Kick-off memo: desktop foam dart turret

Coding clubs and hobbyists ask us for a target that moves, sees and shoots back. We will build a webcam-guided desktop turret that pans, tilts and fires one foam dart. The customer's computer finds the target and sends angles over USB. Volume is 100 a year, sold ready-built.

Targets
- Stands free inside a 200 mm circle. No higher than 250 mm at any tilt. Under 700 g without its adapter.
- Pans 180 degrees in all, tilts 45 up and 45 down, and tracks at 100 degrees a second.
- Fires the common foam dart, 72 x 13 mm and 1.2 g, to 4 m on an arc, at under 10 m/s.
- The user readies and loads each shot by hand. It must not fire at switch-on or when power fails.
- Life of 2,000 shots.
- A hand load of 15 N at the launcher breaks nothing. A tug on a cord must not reach the electronics.
- Carries the 720p USB webcam that our software supports: 73 x 32 x 20 mm, 42 g, on its own USB cable. Lens and line of fire are parallel and at most 45 mm apart.
- Runs on 5 V from a wall adapter, 11 W at most. A wrong adapter must do no harm.
- Used indoors, 10 to 35 °C.
- Looks like a science-fiction sentry: black with white accents, no bare circuit boards.

Cost: 90 euros a unit for material and bought parts, and no more than 500 euros of tooling for the whole product.

We are a small maker of robot kits. We have a laser cutter, a soldering bench, a lathe, a small mill, and resin and filament printers. Outside firms do our sheet metal, moulding, powder printing, springs, circuit boards, castings and finishing.

**Design reasoning**

## What the hand does to a light turret

The worst load is the user's hand. A 15 N pull at the bore, 193 mm above the desk, would tip a 550 g turret long before it reached 15 N. With five feet at radius 80 the tipping edge lies 80 x cos 36 = 65 mm out, so 5.4 N x 65 / 193 = 1.8 N is enough. Cocking must therefore be a pinch, with a finger on a handle and the thumb on the launcher's rear. Unbraced, 15 N is reached only if someone holds the base, but the structure must still bear it.

## Throwing a dart at under 10 m/s

Two flywheels are the usual answer. They need two more motors, and three small servos at 0.7 A already take 10.5 of the 11 W. An air plunger needs a cylinder behind a 72 mm dart and a good seal in a print.

Instead, a spring pushes a cup that surrounds the dart, and the spring lies round the cup. The launcher is then 63.5 mm long and the dart sticks out in front. The spring gives about 11 N cocked and 4.6 N after 15 mm: 7.8 N x 0.015 m = 0.12 J. Behind about 4.7 g of moving mass that is 7 m/s, and 7² / 9.81 = 5 m on an arc, less drag.

The cup must stop while the dart flies on. It carries about 0.09 J, which two 3 mm pads of cellular polyurethane take up. The estimate, still to be tested, is 165 N, and 210 N without a dart. A harder ring would shorten the stop and raise the force on printed prongs.

## Holding the shot without power

A sprung catch drops 1.25 mm deep into a notch of the slider and stays there without current. A servo lever lifts it. The lift takes about 2.4 N of catch spring plus two greased faces at 11 N, near 4.7 N. At the pin's 17.2 mm that is 0.08 N m. The servo's lasting torque is 0.06 and its stall is 0.18, so it works above its rating for a moment at each shot.

The lever goes on parked at -35 degrees with the servo centred. The spline's 18-degree steps can leave it 9 degrees off either way, and the catch trips at +6, so a centre pulse at switch-on still leaves 32 degrees. The controller also keeps the servo supply off until it arms it.

## Camera upright, launcher beside it

Lying down, the webcam would take 41 mm more width between the tilt servo and the launcher, and the launcher would hang that much further off the servo. Upright, lens and bore are 34.6 mm apart sideways and 7.9 mm in height, 35.5 mm in all.

One plate carries the webcam and the tilt servo's horn. A hexagon shaft runs from the plate through a sleeve that carries the launcher and its servo, and a knob clamps the stack. With 0.1 mm of play at each flat the hexagon alone could turn about 3.5 degrees, so three V teeth between sleeve and plate set the bore's angle.

## One arm, not a fork

A fork supports the head on both sides, but its second upright would stand where the hand reaches for the handle, and it needs another bearing. One arm, cranked 34.7 mm sideways, leaves that side open and keeps the head near the pan axis. The price is about 0.04 N m of overhang on the tilt servo's own bearing.

The arm is 12.2 mm across. At the top of its socket, 15 N x 96 mm = 1.44 N m on 144 mm³ gives 10 MPa, which solid PLA bears even across its layers. That is for a pull along the bore. A sideways one strains the wall at the cross screws' holes, 4.5 mm lower, which has still to be worked out.

The tilt axis is 102 mm above the deck. The head sweeps about 53 mm below it, which leaves just under 50 mm for the leads.

## Keeping the hand's load off the pan servo

If the arm sat on a pan servo just under the deck, 15 N x 118 mm would put about 1.8 N m into a small plastic case. So a turned aluminium shaft runs in two 6800 bearings, 18.5 mm apart, in a bridge under the deck. The upper one sees 15 x 144 / 18.5 = 117 N, against a static rating of some 600 to 800 N, depending on the maker. For a pull along the bore, the shaft's weakest place is the root of its flatted tenon: 1.73 N m on 45 mm³ is 38 MPa, far below the yield of 6061-T6.

The servo hangs below in an open cradle. Its horn floats on the spline, so the servo gives torque only. A dowel in a groove of the bridge stops the pan at 102 degrees either way. The spline can set the servo's centre 9 degrees off, so its 90 degrees may end at 99, and a stop at 93 would take 6 of them.

## Three equal servos

All axes use one metal-geared micro servo of 0.18 N m stall and 500 degrees a second.

- Pan: 160 g taken at 50 mm is 0.0004 kg m². Reaching 100 degrees a second in 0.1 s takes 0.007 N m.
- Tilt: the 42 g webcam, 20 mm ahead of the axis, asks 0.008 N m. Launcher and release servo lie above and below the axis.

The spline's teeth are 0.25 mm deep, too fine for a filament nozzle, so every output gets a bought horn.

## A drum as high as its drive

From the servo's bottom, 1.4 mm over the floor plate, to the retaining washer, 1 mm under the deck, the pan drive fills the drum. That makes the base 75 mm high. Five waisted buttresses with white insets and fourteen ribs give the sentry look, and the buttresses spread the feet.

## Printing at a hundred a year

One injection mould for the drum would cost several times the 500 euro tooling limit. Filament printing needs no tooling and allows the ribs and grooves. The drum prints deck down with 3 mm walls and 15 % fill, which saves mass and hours.

PLA serves for the stiff shells. PETG is tougher and goes into the bridge, camera plate, cross shaft, slider, handle and lever. Two pieces are machined from stock: the pan shaft, and the catch, milled from acetal because it slides under load at every shot. The bridge's bearing seats are bored to size after printing.

## Power and cords

A small board carries an Arduino Nano, three polarised servo headers and a fuse that holds 1.5 A and trips by 3 A. Transistors shut out a reversed adapter or one over 6 V. The webcam goes straight to the computer.

The 16.5 mm deck hole and the 18 mm outlet both pass a USB-A plug. Two ties press the three cords into a grooved saddle on the floor plate, so a tug should end there.

## Assembly and service

The pan drive is built on the bench and screwed up into the drum. Arm, tilt servo, plate and webcam follow. The launcher is filled from the rear with seat, catch and cap, then from the muzzle with spring and slider, until the catch holds. The gate drops in and shuts it. The launcher is glued to the release servo's box, which slides onto the hexagon. The floor plate, with board and ties, goes on last. Loops in the leads let it drop 80 mm for service.

## Check against the brief

- 200 mm circle: met, 181 mm over the buttresses; the head turns inside that.
- 250 mm height: met, 224 mm at 45 degrees up.
- 700 g: 550 g estimated, to be weighed.
- Pan 180: not shown yet. It takes a measured servo, and leads that let the head turn that far. This servo is sold for about 90 degrees each way, but the spline can set its centre up to 9 off, so it may reach 81 to one side and 99 to the other. The dowel stops it only at 102, which leaves 81 + 99 = 180 in all. Every pan servo is measured before it is built in, since 180 leaves nothing to spare; those that fall short serve tilt and release. If too few reach it, pan needs a servo with more travel.
- Tilt 45 each way: met on servo travel, as its 90 degrees less 9 at the spline leave 81. The sleeved release lead has still to be tried over that tilt. It has no mechanical stop and relies on software.
- 100 degrees a second: met on torque and servo speed; software will limit it to about 120.
- 4 m on an arc: 5 m calculated without drag, to be tested. Fired level it lands at about 1.4 m.
- Under 10 m/s: 7 m/s calculated, to be tested.
- Hand readied, no shot at switch-on or power loss: met.
- 2,000 shots: to be tested. Watch the muzzle prongs and a catch that runs dry, which asks 0.12 N m. The prongs' stress at 210 N must be worked out first, and the test has to give the greasing interval.
- 15 N at the launcher: open, and to be tested. Pan shaft and its bearings hold by calculation, the arm so far only for a pull along the bore. The cross shaft sees 15 N x 27.5 mm on 26 mm³, 16 MPa. The tilt and pan servos are driven back, since 15 N x 16 mm = 0.24 N m and 15 N x 31.5 mm = 0.47 N m exceed their stall. With the dowel at 102, the pan servo can meet the stop inside its own case first, and its gears then take the 0.47 N m. The tilt servo's output also takes 15 N x 46 mm = 0.69 N m of bending. Its bearing and both gear trains are the doubt. The instructions must show the pinch, but that doesn't settle it: the tilt axis needs a second bearing, carried by the same arm, and both drives a clutch that slips before their gears break.
- Cord tug: to be tested.
- Lens to bore, 45 mm: met, 35.5 mm. The two are drawn parallel, and the angle that the prints leave is calibrated on each unit.
- 5 V, 11 W: to be tested. All servos at full current make 2.15 A or, at the adapter's 5.1 V, 11.0 W, which is the limit. Software must keep the three from starting together.
- Wrong adapter: shut out by design, to be tested.
- 10 to 35 °C: not shown yet. PLA softens at 55 to 60 °C, but its housings also take the servos' heat, which has to be measured in a 35 °C room. A hot window sill is too much.
- Looks: met, with the board inside the drum. The tilt and release servos' brown, red and orange leads would loop in plain view, so they run in black braided sleeve from servo to plug. The model draws each as three black strands, no thicker than the bare wires. It has to be tried before release whether the stiffer loops still let the head turn freely, up to 99 degrees to either side.
- 90 and 500 euros: not costed. Parts, material and any set-up charges have to be priced before release. One servo type, no moulds and only two pieces machined from stock serve it.

design.py (build123d, millimetres) builds the pieces and their assembly, and ends with product, the parts list, where each made piece names the folder of its shop programs. Its other words: bodies: what moves as one, the first standing still; joins: how the copies of a body hold; joints: a tree, each at 0 in the pose drawn; after: joints that move first; holds_by: the pair that keeps a setting, or hand, or load; flexible: thin and springy; stops: copies that meet at the end of a range; followers: pushed along until they touch; springs: their two ends; cables: drawn only; order: each copy with the way it comes from, and how far; show: about six seconds of the product at work; comes_out: pulls right out; prop: only held or worked on; in_place: wound, tied or threaded where it sits; yearly: how many are made in a year; spec: the ratings, loads, sizes and flows of such a product; aside: pushed off its place meanwhile; drives: what moves each axis; tools: tool points with their payload. Part 1 of 3:

FILE: design.py
"""Sentinel foam dart turret: a printed pan and tilt sentry with a webcam and a single-shot spring launcher."""
from math import atan2, cos, degrees, hypot, radians, sin, sqrt, tan

from build123d import *


LOW = (Align.CENTER, Align.CENTER, Align.MIN)
HIGH = (Align.CENTER, Align.CENTER, Align.MAX)

# Printed fits and fastenings
SLIDE = 0.2  # play a side where prints slide or nest
LEAD = 0.4  # lead-in chamfers
INSERT_D, INSERT_L, INSERT_BORE, INSERT_HOLE = 4, 5, 3.92, 7  # M3 brass heat-set insert
M3_CLEAR, M3_SINK_D = 3.4, 6.8
PILOT_22, CLEAR_22, HEAD_22 = 1.7, 2.4, 4.8  # thread-forming screw 2.2
PILOT_22_PETG, PILOT_29 = 1.9, 2.3  # the same in PETG; thread-forming screw 2.9
CLEAR_2, PILOT_2, HEAD_2, TAB_PILOT_L = 2.2, 1.6, 4.4, 7  # M2 screw, and thread-forming screw 2
GLUE = 0.05  # bond line

# Micro servo MG90S, with its origin on the output axis under the tabs
SERVO_L, SERVO_W, SERVO_DEPTH, SERVO_OFFSET = 22.8, 12.2, 18.5, 5.3
TAB_SPAN, TAB_T, TAB_PITCH, TAB_HOLE_D = 32, 2.3, 28, 2.3
SERVO_TOP, SERVO_BOSS, POCKET_DEPTH = 6, 10, SERVO_DEPTH + 0.3
SPLINE_D, SPLINE_ROOT, SPLINE_TEETH, SPLINE_TOP, SPLINE_GRIP = 4.8, 4.3, 20, 14, 3.5
LEAD_EXIT, LEAD_GROOVE_W, LEAD_ROOM = (SERVO_OFFSET - SERVO_L / 2, 0, -SERVO_DEPTH + 4), 4.2, 1.5
HORN_SCREW_CLEAR, HORN_HOLE_R = 2.7, 9.5
HORN_R, HORN_HUB_D, HORN_END_D, HORN_T, HORN_WEB = 13, 7.2, 5, 3, 1.5  # two-armed nylon horn
ALLOY_HUB_D, ALLOY_END_D, ALLOY_H, ALLOY_T, HORN_PLAY = 7, 4, 4.5, 2.5, 0.1  # one-armed aluminium horn
TAB_HOLES = [(SERVO_OFFSET + s * TAB_PITCH / 2, 0) for s in (-1, 1)]
TAB_SCREWS = [(SERVO_OFFSET + s * (TAB_PITCH + TAB_HOLE_D - 2) / 2, 0) for s in (-1, 1)]  # at the outer side of the holes

# Drum
BASE_Z, DECK_Z, SHOULDER_Z = 0.6, 75, 65
DRUM_R, DECK_R, DRUM_WALL, SHOULDER_BLEND, ROOT_BLEND = 73.5, 62.7, 3, 6, 2
BUTTRESSES, BUTTRESS_ANGLE = 5, 54
TIP_R, TIP_W, WAIST_R, BUTTRESS_W = 90, 16.8, 77.4, 30.8
TOE_Z, WAIST_Z0, WAIST_Z1, LOBE_Z = 10.3, 28.5, 49.4, 64.3
WINDOW_W, WHITE_SET, WHITE_T = 11.8, 2.7, 2.4
PANEL_DEPTH = 1
LOBE_PANEL = [(2.6, 73), (12.6, 73), (12.6, 65), (2.6, 54.8)]
TOE_PANEL = [(2.6, 2.4), (12.6, 2.4), (12.6, 9.6), (2.6, 22)]
LOBE_LINES = (72.5, 65.5, 58.5, 51.5)
RIB_R, RIB_ROOT_W, RIB_TIP_W, RIB_STEP, RIB_BLEND = 85.5, 10.6, 6.4, 13.7, 1.2
RIB_Z = (3.7, 14.5, 48.5, 62)
DECK_RINGS, ORNAMENT_DEPTH = ((32.5, 38.5), (55.5, 58.3)), 1
TRIANGLES, TRIANGLE_R0, TRIANGLE_R1, TRIANGLE_W, TRIANGLE_ANGLE = 12, 42.4, 53, 11.8, 18
POST_HOLE_D, CABLE_HOLE_D, CABLE_HOLE_R, CABLE_HOLE_ANGLE = 13, 16.5, 18.5, 108
OUTLET_D, OUTLET_Z, OUTLET_ANGLE = 18, 19, 90
FOOT_D, FOOT_T, FOOT_R = 10, 2, 80  # rubber feet

# Floor plate and what stands on it
FLOOR_T, FLOOR_R, FLOOR_SCREW_R, FLOOR_BOSS_D, FLOOR_KEY_W = 3, 71.4, 65.5, 10, 6
FLOOR_Z = BASE_Z + FLOOR_T
SADDLE_Y, SADDLE_L, SADDLE_R, SADDLE_Z = 50, 18, 5, 11
TIE_W, TIE_T, TIE_PITCH = 2.5, 1, 8
CORD_D, CAM_CABLE_D, CORD_SEAT_R, CORD_SPREAD = 3.2, 3, 6, 34
CORD_SEATS = [(CAM_CABLE_D, 90), (CORD_D, 90 - CORD_SPREAD), (CORD_D, 90 + CORD_SPREAD)]  # diameter and angle on the saddle: camera, USB, supply

# Pan drive, which hangs from the deck
BEARING_ID, BEARING_OD, BEARING_W, BEARING_SPLIT, BEARING_LIP = 10, 19, 5, 12.9, 1.2  # ball bearing 6800
SEAT_D, JOURNAL_D, END_FLOAT = BEARING_OD - 0.06, BEARING_ID - 0.02, 0.3  # pressed outside, a bonded push fit on the journal
BRIDGE_Z, BRIDGE_T, BRIDGE_W, BRIDGE_TOP, BRIDGE_NEST, TUBE_D, GUSSET_T = 46.5, 6, 16, 70, 1.2, 25, 4
BEARINGS_Z = (BRIDGE_Z, BRIDGE_TOP - BEARING_W)
HANGER_R, HANGER_D, HANGER_ANGLES, HANGER_RIB_T, EAR_D = 28, 9, (36, 144, 270), 2.4, 13
HANGER_Z, NEST_D, EAR_HOLE_D = BRIDGE_Z + BRIDGE_T - BRIDGE_NEST, HANGER_D + 0.6, 3.6  # wide enough for the scatter between two prints
CLIP_GROOVE_D, CLIP_GROOVE_W, CLIP_D, CLIP_T = 8, 1.1, 16, 1  # retaining washer DIN 6799
PAN_RANGE, PAN_STOP, STOP_R, STOP_D, STOP_L, STOP_GROOVE_W, STOP_GROOVE_DEPTH = 90, 102, 13.5, 3, 10, 3.6, 3.5  # the stop clears 90 and half a spline tooth
PAN_SERVO_Z, CRADLE_T, CRADLE_Y0, CRADLE_Y1, PILLAR_X, PILLAR_L = 23.5, 8, -9, 7, 27, 9
PILLARS = [(-PILLAR_X, 0), (PILLAR_X, 0)]
HORN_Z = PAN_SERVO_Z + SPLINE_TOP - SPLINE_GRIP + 0.4  # the horn floats on the spline, so that the servo takes torque only
HORN_TOP = HORN_Z + SPLINE_GRIP + HORN_WEB
FLANGE_R, FLANGE_T, SHAFT_SHOULDER_D, SPIGOT_D, SPIGOT_L = 16.5, 4.5, 12.4, 2.6, 1.2

# Servo board
BOARD_L, BOARD_W, BOARD_T, BOARD_CORNER, BOARD_HOLE_D = 64, 44, 1.6, 4, 3.2
BOARD_AT = (-12, -33, FLOOR_Z + 6.6)
BOARD_HOLES = [(-28, -18), (28, -18), (28, 18), (-13, 18)]
PITCH, NANO_ROWS, NANO_PINS, NANO_AT, NANO_LIFT = 2.54, 15.24, 15, (9, -3), 2.5  # Arduino Nano
NANO_L, NANO_W, USB_X, USB_Z = 43.2, 17.8, 23.2, 6.1
HEADERS_AT = [(-2.5, 14), (7.5, 14), (17.5, 14)]  # tilt, pan, release
HEADER_BASE, PLUG_H = 3.2, 12.7
TERMINAL_AT, TERMINAL_PITCH = (-24, 16), 5.08
USB_PLUG_L, HOST_PLUG_H, SWITCH_H = 20, 7.4, 12

# Arm
ARM_D, ARM_Z, TENON_D, TENON_FLAT, TENON_TOP, SOCKET_PLAY = 12.2, 78, 7.8, 2.8, 96.5, 0.15
CROSS_D, CROSS_L, CROSS_HEAD_D, CROSS_Z = 2, 12, 4.5, (85, 92.5)  # countersunk M2 screws, which draw the arm onto the tenon's flat
CROSS_X, CROSS_SINK_D, CROSS_EXIT_D = ARM_D / 2 - 0.2, CROSS_HEAD_D + 0.4, 3.2
CRANK_X, CRANK_Z0, CRANK_Z1, CRANK_BEND = -34.7, 100.5, 134, 6.5
RINGS, RING_FIRST, RING_PITCH = 9, 6.5, 4.3
FLARE = [(146, 11.4, 11.4, 0, 5.6), (152, 13, 13.6, -0.3, 6.2), (158, 17.6, 20.4, -1.6, 7.4), (164, 24, 31.5, -3.4, 8), (171.5, 32, 47, -5.5, 8)]  # z, width, length, y, corner
HOUSING_X0, HOUSING_X1, HOUSING_Y0, HOUSING_Y1, HOUSING_TOP = -45, -25, -22.8, 9.8, 184.8
WINDOW_X0, WINDOW_X1, WINDOW_H = -42, -33.1, 8.2
FIN_Y, FIN_PITCH, FIN_H, FIN_TOP, FIN_FEET = 4.3, 5.9, 3.2, 182.8, (164.2, 160, 164.8, 168.8, 170.8)
ROOF_PANEL, ROOF_PITCH = (6.6, 12.6, 0.4), (8.6, 15.4)
TILT_Y, TILT_Z, TILT_POSE = -11.7, 177, 3

# Head: origin on the tilt axis, straight ahead of the pan axis
PLATE_X0, PLATE_X1, PLATE_Y0, PLATE_Y1, PLATE_H, HUB_AF = HOUSING_X1 + SPLINE_TOP - SPLINE_GRIP, 4, -10.6, -1.2, 50.6, 9.4
COLLAR_R, COLLAR_L, HORN_ANGLE, HUB_WEB = 7, 5.5, 228, 1.5  # collar round the tilt horn, whose arm points down and forward
HUB_WEB_X, ARM_SCREW_X = PLATE_X0 + ALLOY_H + HUB_WEB, PLATE_X0 + ALLOY_H + 2.5
SHAFT_AF, HEX_PLAY, SHAFT_X0, SHAFT_X1, SHAFT_SCREW_X, SHAFT_SCREW_Y = 6, 0.1, -6, 58.8, -1.5, -7
DOG_ANGLES, DOG_W, DOG_H, DOG_FLANK, DOG_R, DOG_GAP = (60, 180, 300), 3.4, 2, 30, 4.7, 0.2  # face teeth between sleeve and plate
STUD_L, STUD_IN = 20, 15  # M3 stud
CAM_L, CAM_W, CAM_X, CAM_Z, CAM_FACE_Y, CAM_SEAM_Y, CAM_BACK_Y, CAM_WALL = 72.9, 31.9, -3.1, -9.2, -30, -24.5, -10, 1.3
CAM_FRONT = [(CAM_SEAM_Y, 0), (-27, 0.1), (-28.9, 0.7), (CAM_FACE_Y - 0.3, 2)]  # y, inset
CAM_BACK = [(CAM_SEAM_Y, 0), (-20, 0.9), (-15.5, 3), (-12, 5.6), (CAM_BACK_Y, 8)]
CAM_CROWN_R = 330
BEZEL_W, BEZEL_L, BEZEL_Z, LENS_Z, LENS_D, MIC_Z, MIC_PITCH = 16.8, 34.6, 2.2, 8.1, 11.6, -8, 1.8
CAM_CABLE_Z, BOOT_D, BOOT_END_D, BOOT_L, BACK_SEAM_Z, BACK_SEAM_X, SEAM_W = -28.5, 4.6, 3.8, 4, -32.5, -3.9, 0.4
CAM_BOARD_Y, CAM_POST, CAM_SEAT = -17.5, 25, [(CAM_BACK_Y, 7.85), (PLATE_Y0 - 0.1, 6.9)]
SLEEVE_D, SLEEVE_BLEND = 10.4, 1.5
BOX_X0, BOX_X1, BOX_Y0, BOX_Y1, BOX_Z, BOX_H = 27.2, 59.6, -18, 2, -11.9, 15
BOX_WINDOW_Y = (-14, -5.7)
RELEASE_X = (BOX_X0 + BOX_X1) / 2 + SERVO_OFFSET
LEVER_Y = BOX_Y1 + SPLINE_TOP - SPLINE_GRIP
LEVER_T, LEVER_W, LEVER_PIN_D, LEVER_PIN_L = ALLOY_H + 0.8, 10, 5, 4.4
KNOB_D, KNOB_L, KNOB_FLUTES, KNOB_CHAMFER = 12, 7, 8, 1.4

# Launcher: origin on the tilt axis, under the bore
GUN_X, GUN_W, GUN_Z0, GUN_Z1, GUN_CORNER, BORE_Z = 31.5, 22, 1, 33.1, 3.5, 16
MUZZLE_Y, CHEEK_Y, REAR_Y, CAP_T = -33, -25, 30.5, 1.6
MUZZLE_NOTCH = [(MUZZLE_Y, 28.4), (CHEEK_Y, 22.3), (CHEEK_Y, 10), (MUZZLE_Y, 4)]
FUNNEL = [(12, MUZZLE_Y), (11.5, -29.5), (10.2, CHEEK_Y - 1), (10.2, CHEEK_Y)]  # radius, y
SCOOP_W, SCOOP_DEPTH, MUZZLE_D, DISH_D, DISH_Y = 15.4, 3.3, 14.2, 18, -23.3
GROOVE_Y, GROOVE_PITCH, GROOVE_RUN, GROOVE_Z0, GROOVE_Z1, GROOVES = -18.3, 8.6, 18.5, 7, 28, 8
GROOVE_W, GROOVE_DEPTH = 1.9, 0.5
SIDE_TRIANGLES = [[(16.6, 22), (27.6, 30.2), (16.6, 30.2)], [(17.9, 19.4), (28, 19.4), (28, 28.4)]]
VENT_Z, VENT = 17.4, [(3.7, 3.8), (6.7, 3.8), (6.7, 11.9), (2, 11.9), (2, 9), (3.7, 8)]
REST_Y1, REST_W, REST_TOP, FORK_Y = -8.5, 5.2, 13.5, (-17.8, -13.1)
CHAMBER_D, ROOM_W, ROOM_Z0, ROOM_Z1, ROOM_CORNER, ROOM_TAPER = 19.2, 19, 3, 31.3, 2, 7.5
SEAT_Y, CATCH_Y, CATCH_T, CATCH_PLAY, GUIDE_D, CAP_BORE = 9.4, 19, 3, 0.5, 16.3, 17.4
SLIDER_D, CUP_D, NOSE_D, NOSE_Y, CONE_Y, TAIL_Y, CUP_FLOOR = 15.8, 13.2, 17.8, -3.8, -3, 27.6, 1.2
CUP_BAR_W, GRIP_RIB_R, GRIP_RIB_L, GRIP_RIB_ANGLES = 8, 0.7, 5, (65, 115, 245, 295)
LIGHT_W, LIGHT_Y0, LIGHT_Y1, KEY_X, KEY_Y, NOTCH_W = 6, 2.5, 15, 8, -2, 8.6  # the slider's lightening windows, keyway and notch
STROKE, OVERTRAVEL = 15, 1
BUFFER_ID, BUFFER_D, BUFFER_T, BUFFER_Y = 14.4, 18.6, 3, NOSE_Y - STROKE  # two arched foam pads that stop the slider
BUFFER_MOUTH_D, WEB_H, WEB_BACK, BUFFER_CORNER = 20, 11, 2.1, 0.5  # the gate's recesses for them, and the gate's side webs between them
PRONG_RELIEF_H, PRONG_RELIEF = 18, 0.6  # behind the prongs' thin edges
RING_D, RING_Y = 18.7, 0.8  # the handle's ring round the slider
HANDLE_X, HANDLE_Y, HANDLE_H, HANDLE_OUT, GRIP_Y0, GRIP_Y1, GRIP_OUT, HEEL_Y = 9.7, -20, 3.6, 3.4, -13.5, -9, 6.6, -4
SLOT_H, SLOT_END_Y = 4.2, RING_Y + OVERTRAVEL  # the handle's heel meets the slot's end when it is cocked
TOOTH_W, TOOTH_R, RAMP_ANGLE, CATCH_WINDOW_R, CATCH_LIFT, CATCH_SEAT_Z = 7, 6.65, 30, 8.3, 3.5, 25.2
CATCH_CORNER, SCALLOP_Z, WELL_D, WELL_DEPTH = 1.25, 6, 5.6, 0.5
CATCH_MID_Y, CATCH_TOP, WELL_TOP = CATCH_Y + CATCH_T / 2, ROOM_Z1 - CATCH_LIFT, ROOM_Z1 + WELL_DEPTH
TRIGGER_W, TRIGGER_Z, TRIGGER_SLOT_W = 2.6, -9, 5.8
CAP_SCREWS, SEAT_SCREW, GATE_SCREW = [(-5.5, 25.7), (5.5, 25.7)], (5.5, 14), (7.3, -22.9)
MAIN_SPRING = dict(wire=0.9, outer=18.3, active_coils=3, free_length=34.5, fitted_length=round(SEAT_Y - RING_Y, 1))  # 11 N cocked, 4.6 N fired: 0.12 J, about 7 m/s
CATCH_SPRING = dict(wire=0.35, outer=5.0, active_coils=4, free_length=11.8, fitted_length=round(WELL_TOP - CATCH_SEAT_Z, 1))  # 2 N at rest
DART_L, DART_D, DART_TIP_L, DART_BORE = 72, 12.9, 10, 6  # Elite-size foam dart


# ---------------------------------------------------------------- places

def facing(at, z, x=None):
    return Location(Plane(at, x_dir=x, z_dir=z))


DOWN = (0, 0, -1)
HEAD = Location((0, TILT_Y, TILT_Z), (-TILT_POSE, 0, 0))
GUN = HEAD * Location((GUN_X, 0, 0))
PAN_SERVO = Location((0, 0, PAN_SERVO_Z))
TILT_SERVO = facing((HOUSING_X1, TILT_Y, TILT_Z), (1, 0, 0), (0, 1, 0))
TILT_OUTPUT = HEAD * Plane.YZ.offset(HOUSING_X1).location * Rotation(0, 0, HORN_ANGLE)
BOX_SERVO = facing((RELEASE_X, BOX_Y1, BOX_Z), (0, 1, 0), (-1, 0, 0))
RELEASE_SERVO = HEAD * BOX_SERVO
LEVER = RELEASE_SERVO * Location((0, 0, LEVER_Y - BOX_Y1))
TILT_HORN = Plane.YZ.offset(PLATE_X0).location * Rotation(0, 0, HORN_ANGLE)
KNOB = HEAD * facing((BOX_X1, 0, 0), (1, 0, 0), (0, 1, 0))
DART = GUN * facing((0, TAIL_Y - CUP_FLOOR, BORE_Z), (0, -1, 0), (1, 0, 0))
BOARD = Location(BOARD_AT)
BOARD_TOP = BOARD * Location((0, 0, BOARD_T))
NANO = BOARD_TOP * Location(NANO_AT)
HOST_PLUGS = [Location((-124, -27, HOST_PLUG_H / 2), (0, 0, 260)), Location((-141, -24, HOST_PLUG_H / 2), (0, 0, 260))]
CORD_SWITCH = Location((-162, -26, SWITCH_H / 2), (0, 0, 250))
BUTTRESS_TURNS = [Rotation(0, 0, BUTTRESS_ANGLE + k * 360 / BUTTRESSES) for k in range(BUTTRESSES)]


# ---------------------------------------------------------------- shared features

def span(x0, x1, y0, y1, z0, z1, mode=Mode.ADD):
    """A block between two corners."""
    with Locations((min(x0, x1), min(y0, y1), min(z0, z1))):
        Box(abs(x1 - x0), abs(y1 - y0), abs(z1 - z0), align=Align.MIN, mode=mode)


def across_y(y):
    """The plane at y, with x and z as its axes; its normal points forward, to -y."""
    return Plane.XZ.offset(-y)


def polar(r, angle):
    return r * cos(radians(angle)), r * sin(radians(angle))


def spline_outline(play=0.0):
    """The servo's 20-tooth, 4.8 mm output spline."""
    return [polar((SPLINE_ROOT if k % 2 else SPLINE_D) / 2 + play, k * 180 / SPLINE_TEETH) for k in range(2 * SPLINE_TEETH)]


def waist_outline(back):
    """A buttress's waisted front in radius and height, set back by so much."""
    return [(TIP_R - back, TOE_Z), (WAIST_R - back, WAIST_Z0), (WAIST_R - back, WAIST_Z1), (TIP_R - back, LOBE_Z)]


def servo_pocket():
    """Pocket, lead-in, groove for the lead and two pilot holes for an MG90S, in the servo's own frame."""
    with BuildPart() as pocket:
        with BuildSketch():
            with Locations((SERVO_OFFSET, 0)):
                Rectangle(SERVO_L + 2 * SLIDE, SERVO_W + 2 * SLIDE)
        extrude(amount=-POCKET_DEPTH)
        with BuildSketch(Plane.XY.offset(-0.3)):
            with Locations((SERVO_OFFSET, 0)):
                Rectangle(SERVO_L + 2 * SLIDE, SERVO_W + 2 * SLIDE)
        extrude(amount=0.3, taper=-45)
        # The servo goes in against the far end with its lead in the groove, and slides back when the lead has reached the window
        span(0, SERVO_OFFSET + (SERVO_L + LEAD_ROOM) / 2, -SERVO_W / 2 - SLIDE, SERVO_W / 2 + SLIDE, -POCKET_DEPTH, 0)
        span(LEAD_EXIT[0] - LEAD_ROOM / 2, 0, -LEAD_GROOVE_W / 2, LEAD_GROOVE_W / 2, LEAD_EXIT[2], 0)
        with Locations(*TAB_SCREWS):
            Cylinder(PILOT_2 / 2, TAB_PILOT_L, align=HIGH)
    return pocket.part


def horn_outline(play=0.0):
    """The one-armed aluminium horn, seen along the spline."""
    hub, end = ALLOY_HUB_D / 2 + play, ALLOY_END_D / 2 + play
    lean = 90 - degrees(atan2(hub - end, sqrt(HORN_HOLE_R ** 2 - (hub - end) ** 2)))
    (hx, hy), (ex, ey) = polar(hub, lean), polar(end, lean)
    with BuildSketch() as outline:
        with BuildLine():
            ThreePointArc((hx, hy), (-hub, 0), (hx, -hy))
            Line((hx, -hy), (HORN_HOLE_R + ex, -ey))
            ThreePointArc((HORN_HOLE_R + ex, -ey), (HORN_HOLE_R + end, 0), (HORN_HOLE_R + ex, ey))
            Line((HORN_HOLE_R + ex, ey), (hx, hy))
        make_face()
    return outline.sketch


def horn_pocket():
    """Pocket and lead-in for the aluminium horn, in the horn's own frame."""
    outline = horn_outline(HORN_PLAY)
    with BuildPart() as pocket:
        extrude(outline, ALLOY_H)
        Cone(ALLOY_HUB_D / 2 + HORN_PLAY + 0.3, ALLOY_HUB_D / 2 - 0.3 + HORN_PLAY, 0.6, align=LOW)
    return pocket.part


# ---------------------------------------------------------------- base

def shoulder_scoop():
    """What is taken off the drum's edge between two buttresses."""
    slope = (DRUM_R - DECK_R) / (DECK_Z - SHOULDER_Z)
    half = 180 / BUTTRESSES
    with BuildPart() as scoop:
        with BuildSketch(Plane.XZ.rotated((0, 0, -half))):
            Polygon((DECK_R - 8 * slope, DECK_Z + 8), (DRUM_R + 8 * slope, SHOULDER_Z - 8), (110, SHOULDER_Z - 8), (110, 100), (DECK_R - 8 * slope, 100), align=None)
        revolve(axis=Axis.Z, revolution_arc=2 * half)
        with PolarLocations(0, 2, -half, 4 * half):
            Box(120, BUTTRESS_W, 120, align=(Align.MIN, Align.CENTER, Align.MIN), mode=Mode.SUBTRACT)
        cone = scoop.faces().filter_by(GeomType.CONE)[0]
        fillet([e for e in cone.edges() if e.geom_type != GeomType.CIRCLE], SHOULDER_BLEND)
    return scoop.part


def rib():
    rise = (RIB_Z[3] - RIB_Z[2]) / (RIB_R - DRUM_R)
    with BuildPart() as one:
        with BuildSketch(Plane.XZ) as side:
            Polygon((DRUM_R - 1, RIB_Z[0] - 0.9), (RIB_R, RIB_Z[1]), (RIB_R, RIB_Z[2]), (DRUM_R - 1, RIB_Z[3] + rise), align=None)
            fillet(side.vertices().group_by(Axis.X)[-1], 8)
        extrude(amount=RIB_ROOT_W, both=True)
        with BuildSketch() as plan:
            Polygon((DRUM_R - 1, -RIB_ROOT_W / 2 - 0.15), (RIB_R + 0.5, -RIB_TIP_W / 2 + 0.1), (RIB_R + 0.5, RIB_TIP_W / 2 - 0.1), (DRUM_R - 1, RIB_ROOT_W / 2 + 0.15), align=None)
            with Locations(Rotation(0, 0, 1)):
                Circle(DRUM_R - 0.1)
            fillet([v for v in plan.vertices() if 0 < v.X < DRUM_R and abs(v.Y) > RIB_TIP_W / 2], RIB_BLEND)
        extrude(amount=DECK_Z, mode=Mode.INTERSECT)
    return one.part


def buttress_cuts():
    """Waist, window, side panels and lines of one buttress."""
    with BuildPart() as cuts:
        with BuildSketch(Plane.XZ):
            Polygon(*waist_outline(0), (TIP_R + 2, LOBE_Z), (TIP_R + 2, TOE_Z), align=None)
        extrude(amount=BUTTRESS_W / 2 + 1, both=True)
        with BuildSketch(Plane.XZ):
            Polygon(*waist_outline(WHITE_SET + WHITE_T), (TIP_R + 1, LOBE_Z), (TIP_R + 1, TOE_Z), align=None)
        extrude(amount=WINDOW_W / 2, both=True)
        way = Vector(TIP_R - WAIST_R, (BUTTRESS_W - TIP_W) / 2, 0).normalized()
        cheek = Plane((WAIST_R, -BUTTRESS_W / 2, 0), x_dir=way, z_dir=(way.Y, -way.X, 0))
        for panel in (LOBE_PANEL, TOE_PANEL):
            with BuildSketch(cheek):
                Polygon(*panel, align=None)
            mirror(extrude(amount=PANEL_DEPTH, dir=-cheek.z_dir, taper=30), Plane.XZ)
        with Locations(*[((DRUM_R + WAIST_R) / 2 - 0.5, s * BUTTRESS_W / 2, z) for s in (-1, 1) for z in LOBE_LINES]):
            Box(WAIST_R - DRUM_R - 0.6, 0.9, 0.9, rotation=(45, 0, 0))
    return cuts.part


def floor_boss():
    with BuildPart() as boss:
        with BuildSketch(Plane.XY.offset(FLOOR_Z)):
            with Locations((FLOOR_SCREW_R, 0)):
                Circle(FLOOR_BOSS_D / 2)
                Rectangle(DRUM_R - FLOOR_SCREW_R - 2, FLOOR_BOSS_D, align=(Align.MIN, Align.CENTER))
        extrude(amount=22)
        with BuildSketch(Plane.XZ):
            Polygon((FLOOR_SCREW_R - 6, FLOOR_Z + 6), (FLOOR_SCREW_R + 10, FLOOR_Z + 23), (FLOOR_SCREW_R - 6, FLOOR_Z + 23), align=None)
        extrude(amount=FLOOR_BOSS_D, both=True, mode=Mode.SUBTRACT)
    return boss.part


def hanger():
    """A boss under the deck for the bearing bridge, with its rib to the wall."""
    foot, roof = HANGER_Z + BRIDGE_NEST + 0.3, DECK_Z - DRUM_WALL
    with BuildPart() as boss:
        with BuildSketch(Plane.XZ):
            Polygon((HANGER_R, foot), (DRUM_R - 2, foot), (DRUM_R - 2, SHOULDER_Z - 1), (DECK_R - 1, roof + 0.5), (HANGER_R, roof + 0.5), align=None)
        extrude(amount=HANGER_RIB_T / 2, both=True)
        with Locations((HANGER_R, 0, HANGER_Z)):
            Cylinder(HANGER_D / 2, roof + 0.5 - HANGER_Z, align=LOW)
            chamfer(boss.edges().sort_by(Axis.Z)[0], LEAD)
            Cylinder(INSERT_BORE / 2, INSERT_HOLE, align=LOW, mode=Mode.SUBTRACT)
    return boss.part


def make_drum():
    scoop, one_rib, cuts, boss, one_hanger = shoulder_scoop(), rib(), buttress_cuts(), floor_boss(), hanger()
    bay = BUTTRESS_ANGLE + 180 / BUTTRESSES
    ribs = [bay + k * 360 / BUTTRESSES + j * RIB_STEP for k in range(BUTTRESSES) for j in (-1, 0, 1)]
    with BuildPart() as drum:
        with BuildSketch(Plane.XY.offset(BASE_Z)) as plan:
            with Locations(Rotation(0, 0, BUTTRESS_ANGLE)):
                Circle(DRUM_R)
            with PolarLocations(0, BUTTRESSES, BUTTRESS_ANGLE):
                Polygon((DECK_R - 5, -BUTTRESS_W / 2), (WAIST_R, -BUTTRESS_W / 2), (TIP_R, -TIP_W / 2), (TIP_R, TIP_W / 2), (WAIST_R, BUTTRESS_W / 2), (DECK_R - 5, BUTTRESS_W / 2), align=None)
            fillet([v for v in plan.vertices() if hypot(v.X, v.Y) < DRUM_R + 0.1], ROOT_BLEND)
        extrude(amount=DECK_Z - BASE_Z)
        with PolarLocations(0, BUTTRESSES, bay):
            add(scoop, mode=Mode.SUBTRACT)
        with PolarLocations(0, BUTTRESSES, BUTTRESS_ANGLE):
            add(cuts, mode=Mode.SUBTRACT)
        with Locations(*[Rotation(0, 0, a) for a in ribs if a != OUTLET_ANGLE]):
            add(one_rib)
        # Deck ornament
        with BuildSketch(Plane.XY.offset(DECK_Z)):
            for inner, outer in reversed(DECK_RINGS):
                Circle(outer)
                Circle(inner, mode=Mode.SUBTRACT)
            with PolarLocations(0, TRIANGLES, TRIANGLE_ANGLE):
                Polygon((TRIANGLE_R0, -TRIANGLE_W / 2), (TRIANGLE_R1, 0), (TRIANGLE_R0, TRIANGLE_W / 2), align=None)
        extrude(amount=-ORNAMENT_DEPTH, mode=Mode.SUBTRACT)
        # Room, floor recess, its key and bosses
        inside, recess = DRUM_R - DRUM_WALL, FLOOR_R + 0.3
        with BuildSketch(Plane.XZ):
            Polygon((0, BASE_Z), (recess + LEAD, BASE_Z), (recess, BASE_Z + LEAD), (recess, FLOOR_Z), (inside, FLOOR_Z), (inside, SHOULDER_Z - 1.3),
                    (DECK_R - 1.2, DECK_Z - DRUM_WALL), (0, DECK_Z - DRUM_WALL), align=None)
        revolve(axis=Axis.Z, mode=Mode.SUBTRACT)
        span(-FLOOR_KEY_W / 2, FLOOR_KEY_W / 2, inside - 0.1, recess + 0.6, BASE_Z, FLOOR_Z)
        with Locations(*[Rotation(0, 0, a) for a in HANGER_ANGLES]):
            add(one_hanger)
        with PolarLocations(0, BUTTRESSES, BUTTRESS_ANGLE):
            add(boss)
            with Locations((FLOOR_SCREW_R, 0, FLOOR_Z)):
                Cylinder(INSERT_BORE / 2, INSERT_HOLE, align=LOW, mode=Mode.SUBTRACT)
            with Locations((FOOT_R, 0, 0)):
                Cylinder(FOOT_D / 2 + SLIDE, FOOT_T, align=LOW, mode=Mode.SUBTRACT)
        # Post hole, cable hole, outlet
        with BuildSketch(Plane.XY.offset(DECK_Z)):
            Circle(POST_HOLE_D / 2)
            with Locations(polar(CABLE_HOLE_R, CABLE_HOLE_ANGLE)):
                Circle(CABLE_HOLE_D / 2)
        extrude(amount=-DRUM_WALL, mode=Mode.SUBTRACT)
        for z, side in ((DECK_Z, 1), (DECK_Z - DRUM_WALL, -1)):  # broken edges, since the leads slide here
            with Locations(Plane((*polar(CABLE_HOLE_R, CABLE_HOLE_ANGLE), z), z_dir=(0, 0, side))):
                Cone(CABLE_HOLE_D / 2 - LEAD, CABLE_HOLE_D / 2 + LEAD, 2 * LEAD, align=HIGH, mode=Mode.SUBTRACT)
        with Locations((*polar(DRUM_R - 2, OUTLET_ANGLE), OUTLET_Z)):
            Cylinder(OUTLET_D / 2, 8, rotation=(90, 0, 0), mode=Mode.SUBTRACT)
    return drum.part


def make_white_insert():
    front, back = waist_outline(WHITE_SET), waist_outline(WHITE_SET + WHITE_T)
    with BuildPart() as insert:
        with BuildSketch(Plane.XZ):
            Polygon(*front, *reversed(back), align=None)
            with Locations((WAIST_R, (TOE_Z + LOBE_Z) / 2)):
                Rectangle(TIP_R, LOBE_Z - TOE_Z - 2 * SLIDE, mode=Mode.INTERSECT)
        extrude(amount=WINDOW_W / 2 - SLIDE, both=True)
    return insert.part


def floor_screws():
    return [polar(FLOOR_SCREW_R, BUTTRESS_ANGLE + k * 360 / BUTTRESSES) for k in range(BUTTRESSES)]


def make_floor_plate():  # comes out downward with the board and the tied cords
    with BuildPart() as plate:
        with Locations((0, 0, BASE_Z)):
            Cylinder(FLOOR_R, FLOOR_T, align=LOW)
        chamfer(plate.edges().filter_by(GeomType.CIRCLE), LEAD)
        span(-FLOOR_KEY_W / 2 - 0.3, FLOOR_KEY_W / 2 + 0.3, DRUM_R - DRUM_WALL - 0.5, DRUM_R, 0, FLOOR_Z, Mode.SUBTRACT)
        with Locations(*[Plane((*at, BASE_Z), z_dir=DOWN) for at in floor_screws()]):
            CounterSinkHole(M3_CLEAR / 2, M3_SINK_D / 2, FLOOR_T, 90)
        with Locations(BOARD_AT):
            with Locations(*BOARD_HOLES):
                Cylinder(3.3, BOARD_AT[2] - FLOOR_Z, align=HIGH)
                Cylinder(PILOT_29 / 2, 8.6, align=HIGH, mode=Mode.SUBTRACT)
        # Crowned saddle, so that the ties press on every cord, with a groove for each cord and a tunnel for each tie
        with BuildSketch(across_y(SADDLE_Y)):
            with Locations((0, SADDLE_Z)):
                Circle(SADDLE_R)
                Rectangle(2 * SADDLE_R, SADDLE_Z - FLOOR_Z, align=(Align.CENTER, Align.MAX))
                for d, angle in CORD_SEATS:
                    with Locations(polar(CORD_SEAT_R, angle)):
                        Circle(d / 2, mode=Mode.SUBTRACT)
        extrude(amount=SADDLE_L / 2, both=True)
        with Locations(*[(0, SADDLE_Y + s * TIE_PITCH / 2, SADDLE_Z) for s in (-1, 1)]):
            Box(3 * SADDLE_R, TIE_W + 1, 2.5, align=HIGH, mode=Mode.SUBTRACT)
    return plate.part


def make_pan_cradle():  # open at the back, so that the servo slides in with its lead on
    end, near, far = PILLAR_X + PILLAR_L / 2, SERVO_OFFSET - SERVO_L / 2 - SLIDE, SERVO_OFFSET + SERVO_L / 2 + SLIDE
    with BuildPart() as cradle:
        span(-end, end, CRADLE_Y0, CRADLE_Y1, PAN_SERVO_Z - CRADLE_T, BRIDGE_Z)
        span(-end + PILLAR_L, end - PILLAR_L, CRADLE_Y0, CRADLE_Y1, PAN_SERVO_Z, BRIDGE_Z, Mode.SUBTRACT)
        fillet(cradle.edges().filter_by(Axis.Y).group_by(Axis.Z)[1], 1)
        span(near, far, -SERVO_W / 2 - SLIDE, CRADLE_Y1, 0, PAN_SERVO_Z, Mode.SUBTRACT)
        chamfer([e for e in cradle.edges().filter_by(Axis.Z).group_by(Axis.Y)[-1] if abs(e.center().X - SERVO_OFFSET) < SERVO_L / 2 + 1], LEAD)
        with Locations(*[(x, y, BRIDGE_Z) for x, y in PILLARS]):
            Cylinder(INSERT_BORE / 2, INSERT_HOLE, align=HIGH, mode=Mode.SUBTRACT)
        with Locations(*[(x, y, PAN_SERVO_Z) for x, y in TAB_SCREWS]):
            Cylinder(PILOT_2 / 2, CRADLE_T, align=HIGH, mode=Mode.SUBTRACT)
    return cradle.part


def make_bearing_bridge():
    top, seat, lip = BRIDGE_Z + BRIDGE_T, SEAT_D / 2, SEAT_D / 2 - BEARING_LIP
    with BuildPart() as bridge:
        with BuildSketch(Plane.XY.offset(BRIDGE_Z)):
            Circle(STOP_R + 4)
            Rectangle(2 * PILLAR_X, 2 * PILLAR_X, align=(Align.CENTER, Align.MIN), mode=Mode.SUBTRACT)  # leaves the cable way free
            Circle(TUBE_D / 2)
            RectangleRounded(2 * PILLAR_X + PILLAR_L + 3, BRIDGE_W, 2)
            for angle in HANGER_ANGLES:
                SlotCenterPoint(polar(HANGER_R / 2, angle), polar(HANGER_R, angle), EAR_D)
        extrude(amount=BRIDGE_T)
        with Locations((0, 0, top)):
            Cylinder(TUBE_D / 2, BRIDGE_TOP - top, align=LOW)
        for angle in HANGER_ANGLES:
            with BuildSketch(Plane.XZ.rotated((0, 0, angle))):
                Polygon((seat, top), (HANGER_R - HANGER_D / 2 - 0.5, top), (HANGER_R - HANGER_D / 2 - 0.5, top + 3), (seat, BRIDGE_TOP - 1), align=None)
            extrude(amount=GUSSET_T / 2, both=True)
        # Seats of the two 6800 bearings, with a lip between their outer rings
        with BuildSketch(Plane.XZ):
            low, high = BEARINGS_Z[0] + BEARING_W, BEARINGS_Z[1]
            Polygon((0, BRIDGE_Z), (seat + LEAD, BRIDGE_Z), (seat, BRIDGE_Z + LEAD), (seat, low), (lip, low), (lip, high), (seat, high),
                    (seat, BRIDGE_TOP - LEAD), (seat + LEAD, BRIDGE_TOP), (0, BRIDGE_TOP), align=None)
        revolve(axis=Axis.Z, mode=Mode.SUBTRACT)
        # Groove whose ends stop the shaft's dowel
        with BuildSketch(Plane.XY.offset(BRIDGE_Z)):
            half = PAN_STOP - degrees((STOP_GROOVE_W - STOP_D) / 2 / STOP_R)
            with BuildLine(mode=Mode.PRIVATE) as path:
                CenterArc((0, 0), STOP_R, 270 - half, 2 * half)
            SlotArc(path.line.edge(), STOP_GROOVE_W)
        extrude(amount=STOP_GROOVE_DEPTH, mode=Mode.SUBTRACT)
        with Locations(*[(*polar(HANGER_R, a), top) for a in HANGER_ANGLES]):
            CounterBoreHole(EAR_HOLE_D / 2, NEST_D / 2, BRIDGE_NEST, BRIDGE_T)
        with Locations(*[(x, y, top) for x, y in PILLARS]):
            Hole(M3_CLEAR / 2, BRIDGE_T)
    return bridge.part


def pan_shaft_outline():
    """Radius and height, from the tenon's end down to the flange's underside."""
    top, keeper, neck, post, tenon = HORN_TOP + FLANGE_T, BRIDGE_Z - END_FLOAT, SHAFT_SHOULDER_D / 2, JOURNAL_D / 2, TENON_D / 2
    return [(tenon - 0.6, TENON_TOP), (tenon, TENON_TOP - 0.6), (tenon, ARM_Z), (post - LEAD, ARM_Z), (post, ARM_Z - LEAD), (post, keeper), (neck, keeper),
            (neck, top + 0.8), (neck + 0.8, top), (FLANGE_R - LEAD, top), (FLANGE_R, top - LEAD), (FLANGE_R, HORN_TOP)]


def make_pan_shaft():
    with BuildPart() as shaft:
        with BuildSketch(Plane.XZ):
            Polygon((0, HORN_TOP), *reversed(pan_shaft_outline()), (0, TENON_TOP), align=None)
            with Locations((CLIP_GROOVE_D / 2, BRIDGE_TOP + CLIP_T)):
                Rectangle(JOURNAL_D, CLIP_GROOVE_W, align=(Align.MIN, Align.MAX), mode=Mode.SUBTRACT)
        revolve(axis=Axis.Z)
        span(TENON_FLAT, TENON_D, -TENON_D, TENON_D, ARM_Z, TENON_TOP, Mode.SUBTRACT)
        with Locations((0, 0, HORN_TOP)):
            Cylinder(SPIGOT_D / 2, SPIGOT_L, align=HIGH)  # centres the horn
            with Locations((-HORN_HOLE_R, 0), (HORN_HOLE_R, 0)):
                Cylinder(CLEAR_22 / 2, FLANGE_T, align=LOW, mode=Mode.SUBTRACT)
            with Locations((0, -STOP_R)):
                Cylinder(STOP_D / 2 - 0.01, FLANGE_T, align=LOW, mode=Mode.SUBTRACT)
        with Locations(*[(0, 0, z) for z in CROSS_Z]):
            Cylinder(CROSS_D / 2, ARM_D, rotation=(0, 90, 0), mode=Mode.SUBTRACT)
    return shaft.part


def nano_pins():
    return [((k - (NANO_PINS - 1) / 2) * PITCH, s * NANO_ROWS / 2) for s in (-1, 1) for k in range(NANO_PINS)]


def make_servo_board():
    with BuildPart() as board:
        with BuildSketch():
            RectangleRounded(BOARD_L, BOARD_W, BOARD_CORNER)
            with Locations(*BOARD_HOLES):
                Circle(BOARD_HOLE_D / 2, mode=Mode.SUBTRACT)
            with Locations(NANO_AT):
                with Locations(*nano_pins()):
                    Circle(0.5, mode=Mode.SUBTRACT)
            with Locations(*HEADERS_AT):
                with GridLocations(PITCH, 0, 3, 1):
                    Circle(0.6, mode=Mode.SUBTRACT)
            with Locations(TERMINAL_AT):
                with GridLocations(TERMINAL_PITCH, 0, 2, 1):
                    Circle(0.65, mode=Mode.SUBTRACT)
        extrude(amount=BOARD_T)
    return board.part


# ---------------------------------------------------------------- arm

def fin(foot):
    with BuildPart() as one:
        with BuildSketch(Plane.XZ):
            Polygon((1, FIN_TOP), (0, FIN_TOP), (-FIN_H, FIN_TOP - 3), (-FIN_H, foot + 3.3), (0, foot), (1, foot), align=None)
        extrude(amount=2, both=True)
        with BuildSketch():
            Polygon((1, -1.9), (1, 1.9), (-FIN_H - 0.2, 0.65), (-FIN_H - 0.2, -0.65), align=None)
        extrude(amount=HOUSING_TOP, mode=Mode.INTERSECT)
    return one.part


def servo_housing():
    """The box round the tilt servo, flaring out of the arm's column."""
    with BuildPart() as housing:
        for z, wide, long, y, corner in FLARE:
            with BuildSketch(Plane.XY.offset(z)):
                with Locations((CRANK_X, y)):
                    RectangleRounded(wide, long, corner)
        loft()
        span(HOUSING_X0, HOUSING_X1, HOUSING_Y0, HOUSING_Y1, FLARE[-1][0] - 1, HOUSING_TOP)
        with BuildSketch() as plan:
            with Locations((HOUSING_X0, HOUSING_Y0)):
                Rectangle(HOUSING_X1 - HOUSING_X0, HOUSING_Y1 - HOUSING_Y0, align=Align.MIN)
            chamfer(plan.vertices().group_by(Axis.X)[0].sort_by(Axis.Y)[-1], 2)
            chamfer(plan.vertices().group_by(Axis.X)[0].sort_by(Axis.Y)[0], 0.6)
        extrude(amount=HOUSING_TOP, mode=Mode.INTERSECT)
    return housing.part


def make_arm():
    housing, pocket, fins = servo_housing(), servo_pocket(), [fin(foot) for foot in FIN_FEET]
    slope = Vector(CRANK_X, 0, CRANK_Z1 - CRANK_Z0).normalized()
    middle = TILT_Y + SERVO_OFFSET
    with BuildPart() as arm:
        with BuildLine():
            FilletPolyline((0, 0, ARM_Z), (0, 0, CRANK_Z0), (CRANK_X, 0, CRANK_Z1), (CRANK_X, 0, FLARE[2][0]), radius=CRANK_BEND)
        with BuildSketch(Plane((0, 0, ARM_Z), x_dir=(0, 1, 0), z_dir=(0, 0, 1))):
            Circle(ARM_D / 2)
        sweep()
        chamfer(arm.edges().group_by(Axis.Z)[0], 0.6)
        add(housing)
        for k in range(RINGS):
            with Locations(Plane(Vector(0, 0, CRANK_Z0) + slope * (RING_FIRST + k * RING_PITCH), x_dir=(0, 1, 0), z_dir=slope)):
                Torus(ARM_D / 2 + 0.05, 0.45, mode=Mode.SUBTRACT)
        for k, one in enumerate(fins):
            with Locations((HOUSING_X0, FIN_Y - k * FIN_PITCH, 0)):
                add(one)
        # Four panels in the roof
        with Locations(((HOUSING_X0 + HOUSING_X1) / 2, middle, HOUSING_TOP)):
            with GridLocations(*ROOF_PITCH, 2, 2):
                Box(*ROOF_PANEL, align=HIGH, mode=Mode.SUBTRACT)
        # Pocket, window and screw holes of the micro servo
        with Locations(TILT_SERVO):
            add(pocket, mode=Mode.SUBTRACT)
        span(WINDOW_X0, WINDOW_X1, HOUSING_Y0, middle, TILT_Z - WINDOW_H / 2, TILT_Z + WINDOW_H / 2, Mode.SUBTRACT)
        # Socket for the pan shaft's tenon, which bears on its flat
        with BuildSketch(Plane.XY.offset(ARM_Z)):
            Circle(TENON_D / 2 + SOCKET_PLAY)
            with Locations((TENON_FLAT, 0)):
                Rectangle(TENON_D, TENON_D, align=(Align.MIN, Align.CENTER), mode=Mode.SUBTRACT)
        extrude(amount=TENON_TOP + 0.5 - ARM_Z, mode=Mode.SUBTRACT)
        with Locations((0, 0, ARM_Z)):
            Cone(TENON_D / 2 + LEAD, TENON_FLAT - LEAD, TENON_D / 2 - TENON_FLAT + 2 * LEAD, align=LOW, mode=Mode.SUBTRACT)
        for side, sink in ((1, CROSS_SINK_D), (-1, CROSS_EXIT_D)):
            with Locations(*[Plane((side * ARM_D / 2, 0, z), z_dir=(side, 0, 0)) for z in CROSS_Z]):
                CounterSinkHole(CLEAR_2 / 2, sink / 2, ARM_D / 2, 90)
    return arm.part


# ---------------------------------------------------------------- head

def face_teeth(deeper=0.0):
    """Three V teeth on the sleeve's end, one on every second flat of the hexagon."""
    root, high = PLATE_X1 + DOG_GAP, DOG_H + deeper
    tip = DOG_W / 2 - high * tan(radians(DOG_FLANK))
    with BuildPart() as teeth:
        for angle in DOG_ANGLES:
            with BuildSketch(Plane((0, 0, 0), x_dir=(1, 0, 0), z_dir=(0, *polar(1, angle))).offset(SHAFT_AF / 2)):
                Polygon((root, -DOG_W / 2), (root, DOG_W / 2), (root - high, tip), (root - high, -tip), align=None)
            extrude(amount=DOG_R + 2 * deeper - SHAFT_AF / 2)
    return teeth.part


def make_camera_plate():
    pocket, grooves, seat = horn_pocket(), face_teeth(DOG_GAP), webcam_body(CAM_SEAT)
    with BuildPart() as plate:
        span(PLATE_X0, PLATE_X1, PLATE_Y0, PLATE_Y1, -PLATE_H / 2, PLATE_H / 2)
        with BuildSketch(Plane.YZ.offset(PLATE_X0)):
            RegularPolygon(HUB_AF / 2, 8, major_radius=False, rotation=22.5)
        extrude(amount=PLATE_X1 - PLATE_X0)
        add(seat, mode=Mode.SUBTRACT)  # seat of the webcam
        # Collar and pocket for the horn, and the seats of its two screws
        with BuildSketch():
            Polygon((PLATE_X0, 0), (PLATE_X0 + COLLAR_L + COLLAR_R, 0), (PLATE_X0 + COLLAR_L, COLLAR_R), (PLATE_X0, COLLAR_R), align=None)
        revolve(axis=Axis.X)
        with Locations(TILT_HORN):
            add(pocket, mode=Mode.SUBTRACT)
        for at, x, hole, head in (((0, 0), HUB_WEB_X, HORN_SCREW_CLEAR, 5.4), (polar(HORN_HOLE_R, HORN_ANGLE), ARM_SCREW_X, CLEAR_2, HEAD_2)):
            with Locations(Plane.YZ.offset(x).location * Location(at)):
                Cylinder(head / 2, PLATE_X1 - x, align=LOW, mode=Mode.SUBTRACT)
                Cylinder(hole / 2, x - PLATE_X0, align=HIGH, mode=Mode.SUBTRACT)
                Box(head - 1.1, hole + 0.1, 0.2, align=HIGH, mode=Mode.SUBTRACT)  # two steps, so that the seat prints as bridges
                Box(hole + 0.1, hole + 0.1, 0.4, align=HIGH, mode=Mode.SUBTRACT)
        # Hexagon and screw of the cross shaft, and grooves for the sleeve's teeth
        with BuildSketch(Plane.YZ.offset(SHAFT_X0)):
            RegularPolygon(SHAFT_AF / 2 + HEX_PLAY, 6, major_radius=False, rotation=30)
        extrude(amount=PLATE_X1 - SHAFT_X0, mode=Mode.SUBTRACT)
        with BuildSketch(Plane.YZ.offset(PLATE_X1 - 0.3)):
            RegularPolygon(SHAFT_AF / 2 + HEX_PLAY, 6, major_radius=False, rotation=30)
        extrude(amount=0.3, taper=-45, mode=Mode.SUBTRACT)
        add(grooves, mode=Mode.SUBTRACT)
        with Locations(Plane((SHAFT_SCREW_X, PLATE_Y0, 0), z_dir=(0, -1, 0))):
            CounterBoreHole(CLEAR_22 / 2, HEAD_22 / 2, SHAFT_SCREW_Y - PLATE_Y0, -PLATE_Y0)
    return plate.part

def make_cross_shaft():
    with BuildPart() as shaft:
        with BuildSketch(Plane.YZ.offset(SHAFT_X0)):
            RegularPolygon(SHAFT_AF / 2, 6, major_radius=False, rotation=30)
        extrude(amount=SHAFT_X1 - SHAFT_X0)
        chamfer(shaft.edges().group_by(Axis.X)[0] + shaft.edges().group_by(Axis.X)[-1], LEAD)
        with Locations((SHAFT_SCREW_X, 0, 0)):
            Cylinder(PILOT_22_PETG / 2, SHAFT_AF, rotation=(90, 0, 0), mode=Mode.SUBTRACT)
        with Locations(Plane.YZ.offset(SHAFT_X1)):
            Cylinder(1.5 + GLUE, STUD_IN, align=HIGH, mode=Mode.SUBTRACT)
    return shaft.part


def make_servo_box():
    pocket, teeth, top = servo_pocket(), face_teeth(), BOX_Z + BOX_H / 2
    with BuildPart() as box:
        with BuildSketch(Plane.YZ.offset(BOX_X0)) as end:
            with Locations(((BOX_Y0 + BOX_Y1) / 2, BOX_Z)):
                Rectangle(BOX_Y1 - BOX_Y0, BOX_H)
            fillet(end.vertices().group_by(Axis.X)[0], 1)
            Polygon((-SLEEVE_D / 2, top), (BOX_Y1, top), (BOX_Y1, 0), (-SLEEVE_D / 2, 0), align=None)
            fillet(end.vertices().sort_by_distance((-SLEEVE_D / 2, top))[0], SLEEVE_BLEND)
        extrude(amount=BOX_X1 - BOX_X0)
        with BuildSketch(Plane.YZ.offset(BOX_X1)):
            Circle(SLEEVE_D / 2)
        extrude(amount=PLATE_X1 + DOG_GAP - BOX_X1)
        add(teeth)  # the knob draws their flanks into the plate's grooves: they keep the bore in line with the lens
        # Rib on which the launcher's underside rests
        with BuildSketch(across_y(-3)):
            Polygon((BOX_X0, top), (GUN_X + 12, top), (GUN_X + 6, GUN_Z0), (BOX_X0, GUN_Z0), align=None)
        extrude(amount=6)
        with BuildSketch(Plane.YZ):
            RegularPolygon(SHAFT_AF / 2 + HEX_PLAY, 6, major_radius=False, rotation=30)
        extrude(amount=BOX_X1, mode=Mode.SUBTRACT)
        # Pocket, window and screw holes of the micro servo
        with Locations(BOX_SERVO):
            add(pocket, mode=Mode.SUBTRACT)
        span(RELEASE_X, BOX_X1, *BOX_WINDOW_Y, BOX_Z - WINDOW_H / 2, BOX_Z + WINDOW_H / 2, Mode.SUBTRACT)
    return box.part


def make_knob():
    with BuildPart() as knob:
        Cylinder(KNOB_D / 2, KNOB_L, align=LOW)
        chamfer(knob.edges().sort_by(Axis.Z)[0], 0.6)
        with BuildSketch(Plane.XY.offset(KNOB_L)):  # its end is chamfered to an octagon
            RegularPolygon(KNOB_D / 2 - KNOB_CHAMFER, KNOB_FLUTES, major_radius=False, rotation=180 / KNOB_FLUTES)
        extrude(amount=-KNOB_L, taper=-45, mode=Mode.INTERSECT)
        with PolarLocations(KNOB_D / 2 + 0.5, KNOB_FLUTES, 180 / KNOB_FLUTES):
            Cylinder(1.2, KNOB_L, align=LOW, mode=Mode.SUBTRACT)
        Cylinder(INSERT_BORE / 2, KNOB_L - 1.4, align=LOW, mode=Mode.SUBTRACT)
    return knob.part


def make_release_lever():
    reach, pocket = RELEASE_X - GUN_X, horn_pocket()
    with BuildPart() as lever:
        with BuildSketch() as outline:
            Circle(LEVER_W / 2)
            Rectangle(reach + LEVER_PIN_D / 2 + 0.3, LEVER_W, align=(Align.MIN, Align.CENTER))
            fillet(outline.vertices().group_by(Axis.X)[-1], 2)
        extrude(amount=LEVER_T)
        with Locations((reach, 0, LEVER_T)):
            Cylinder(LEVER_PIN_D / 2, LEVER_PIN_L, align=LOW)
        # Pocket for the horn, with two steps so that its roof prints as bridges
        add(pocket, mode=Mode.SUBTRACT)
        with Locations((0, 0, ALLOY_H)):
            Box(HORN_SCREW_CLEAR + 0.1, ALLOY_HUB_D - 0.8, 0.1, align=LOW, mode=Mode.SUBTRACT)
            Box(HORN_SCREW_CLEAR + 0.1, HORN_SCREW_CLEAR + 0.1, 0.2, align=LOW, mode=Mode.SUBTRACT)
        Cylinder(HORN_SCREW_CLEAR / 2, LEVER_T, align=LOW, mode=Mode.SUBTRACT)
    return lever.part


# ---------------------------------------------------------------- launcher

def room_outline(play=0.0):
    with BuildSketch() as outline:
        with Locations((0, (ROOM_Z0 + ROOM_Z1) / 2)):
            RectangleRounded(ROOM_W - 2 * play, ROOM_Z1 - ROOM_Z0 - 2 * play, ROOM_CORNER - play)
    return outline.sketch


def body_outline():
    with BuildSketch() as outline:
        with Locations((0, (GUN_Z0 + GUN_Z1) / 2)):
            RectangleRounded(GUN_W, GUN_Z1 - GUN_Z0, GUN_CORNER)
    return outline.sketch


def side_grooves():
    """Slanted grooves in the launcher's inner side, in y and z."""
    slant = degrees(atan2(GROOVE_Z1 - GROOVE_Z0, GROOVE_RUN))
    with BuildSketch() as grooves:
        with Locations(*[(GROOVE_Y + k * GROOVE_PITCH - GROOVE_RUN / 2, (GROOVE_Z0 + GROOVE_Z1) / 2) for k in range(GROOVES)]):
            SlotCenterToCenter(hypot(GROOVE_RUN, GROOVE_Z1 - GROOVE_Z0) - 1, GROOVE_W, rotation=slant)
        with Locations((2, BORE_Z)):
            Rectangle(48, 30, mode=Mode.INTERSECT)
    return grooves.sketch


def make_launcher_body():
    grooves, outline, room, end = side_grooves(), body_outline(), room_outline(), REAR_Y - CAP_T
    with BuildPart() as body:
        # Blend round the sleeve
        with Locations(Plane((-GUN_W / 2 - SLEEVE_BLEND, 0, 0), z_dir=(1, 0, 0))):
            Cone(SLEEVE_D / 2 + LEAD, SLEEVE_D / 2 + LEAD + 2 * SLEEVE_BLEND, 2 * SLEEVE_BLEND, align=LOW)
        span(-GUN_W, 0, -GUN_W, GUN_W, -GUN_W, GUN_Z0 + 1, Mode.SUBTRACT)
        with BuildSketch(across_y(end)):
            add(outline)
        extrude(amount=end - MUZZLE_Y)
        # Pronged muzzle
        with BuildSketch(Plane.YZ):
            Polygon(*MUZZLE_NOTCH, align=None)
        extrude(amount=GUN_W, both=True, mode=Mode.SUBTRACT)
        scoop_r = (SCOOP_W ** 2 / 4 + SCOOP_DEPTH ** 2) / (2 * SCOOP_DEPTH)
        with Locations((0, MUZZLE_Y + SCOOP_DEPTH - scoop_r, 0)):
            Cylinder(scoop_r, GUN_Z1 + 1, align=LOW, mode=Mode.SUBTRACT)
        # Forked rest under the cocking handle
        span(GUN_W / 2 - GUN_CORNER, GUN_W / 2 + REST_W, CHEEK_Y, REST_Y1, GUN_Z0, REST_TOP)
        span(GUN_W / 2 + 1.2, GUN_W, *FORK_Y, 0, REST_TOP, Mode.SUBTRACT)
        # Funnel, spring chamber, slot for the gate and room for seat, catch and cap
        with BuildSketch(Plane.XY.offset(BORE_Z)):
            Polygon((0, MUZZLE_Y), *FUNNEL, (CHAMBER_D / 2, CHEEK_Y), (CHAMBER_D / 2, SEAT_Y), (0, SEAT_Y), align=None)
        revolve(axis=Axis((0, 0, BORE_Z), (0, 1, 0)), mode=Mode.SUBTRACT)
        span(-ROOM_W / 2, ROOM_W / 2, CHEEK_Y, BUFFER_Y + SLIDE, ROOM_Z0, GUN_Z1, Mode.SUBTRACT)
        # The prongs' thin edges stand clear of the gate, so that it bears where they are thick
        span(-ROOM_W / 2, ROOM_W / 2, CHEEK_Y - PRONG_RELIEF, CHEEK_Y, BORE_Z - PRONG_RELIEF_H / 2, BORE_Z + PRONG_RELIEF_H / 2, Mode.SUBTRACT)
        with BuildSketch(across_y(end)):
            add(room)
        extrude(amount=end - SEAT_Y, mode=Mode.SUBTRACT)
        chamfer(body.faces().sort_by(Axis.Y)[-1].inner_wires()[0].edges(), 0.3)
        with BuildSketch(across_y(SEAT_Y)):
            add(room)
        with BuildSketch(across_y(SEAT_Y - ROOM_TAPER)):
            with Locations((0, BORE_Z)):
                RectangleRounded(ROOM_W, ROOM_W - 1, 8.6)
        loft(ruled=True, mode=Mode.SUBTRACT)
        with Locations((0, CATCH_MID_Y, WELL_TOP)):
            Cylinder(WELL_D / 2, WELL_DEPTH, align=HIGH, mode=Mode.SUBTRACT)
        # Slots for handle and trigger, saddle for the sleeve
        span(0, GUN_W, MUZZLE_Y, SLOT_END_Y, BORE_Z - SLOT_H / 2, BORE_Z + SLOT_H / 2, Mode.SUBTRACT)
        span(-TRIGGER_SLOT_W / 2, TRIGGER_SLOT_W / 2, CATCH_Y - 0.4, end, 0, ROOM_Z0, Mode.SUBTRACT)
        with BuildSketch(Plane.YZ):
            saddle = SLEEVE_D / 2 + GLUE
            Circle(saddle)
            Polygon((0, 0), polar(saddle, 135), (-saddle * sqrt(2), 0), align=None)  # sloped in front
        extrude(amount=GUN_W, both=True, mode=Mode.SUBTRACT)
        with Locations(*[Plane((x, y, GUN_Z0), z_dir=DOWN) for x, y in (*CAP_SCREWS, SEAT_SCREW, GATE_SCREW)]):
            CounterSinkHole(CLEAR_2 / 2, 2.05, ROOM_Z0 - GUN_Z0 + 0.5, 90)
        # Grooves on one side, two sunk triangles on the other
        with BuildSketch(Plane.YZ.offset(-GUN_W / 2)):
            add(grooves)
        extrude(amount=GROOVE_DEPTH, mode=Mode.SUBTRACT)
        with BuildSketch(Plane.YZ.offset(GUN_W / 2)):
            for corners in SIDE_TRIANGLES:
                Polygon(*corners, align=None)
        extrude(amount=-GROOVE_DEPTH, mode=Mode.SUBTRACT)
    return body.part
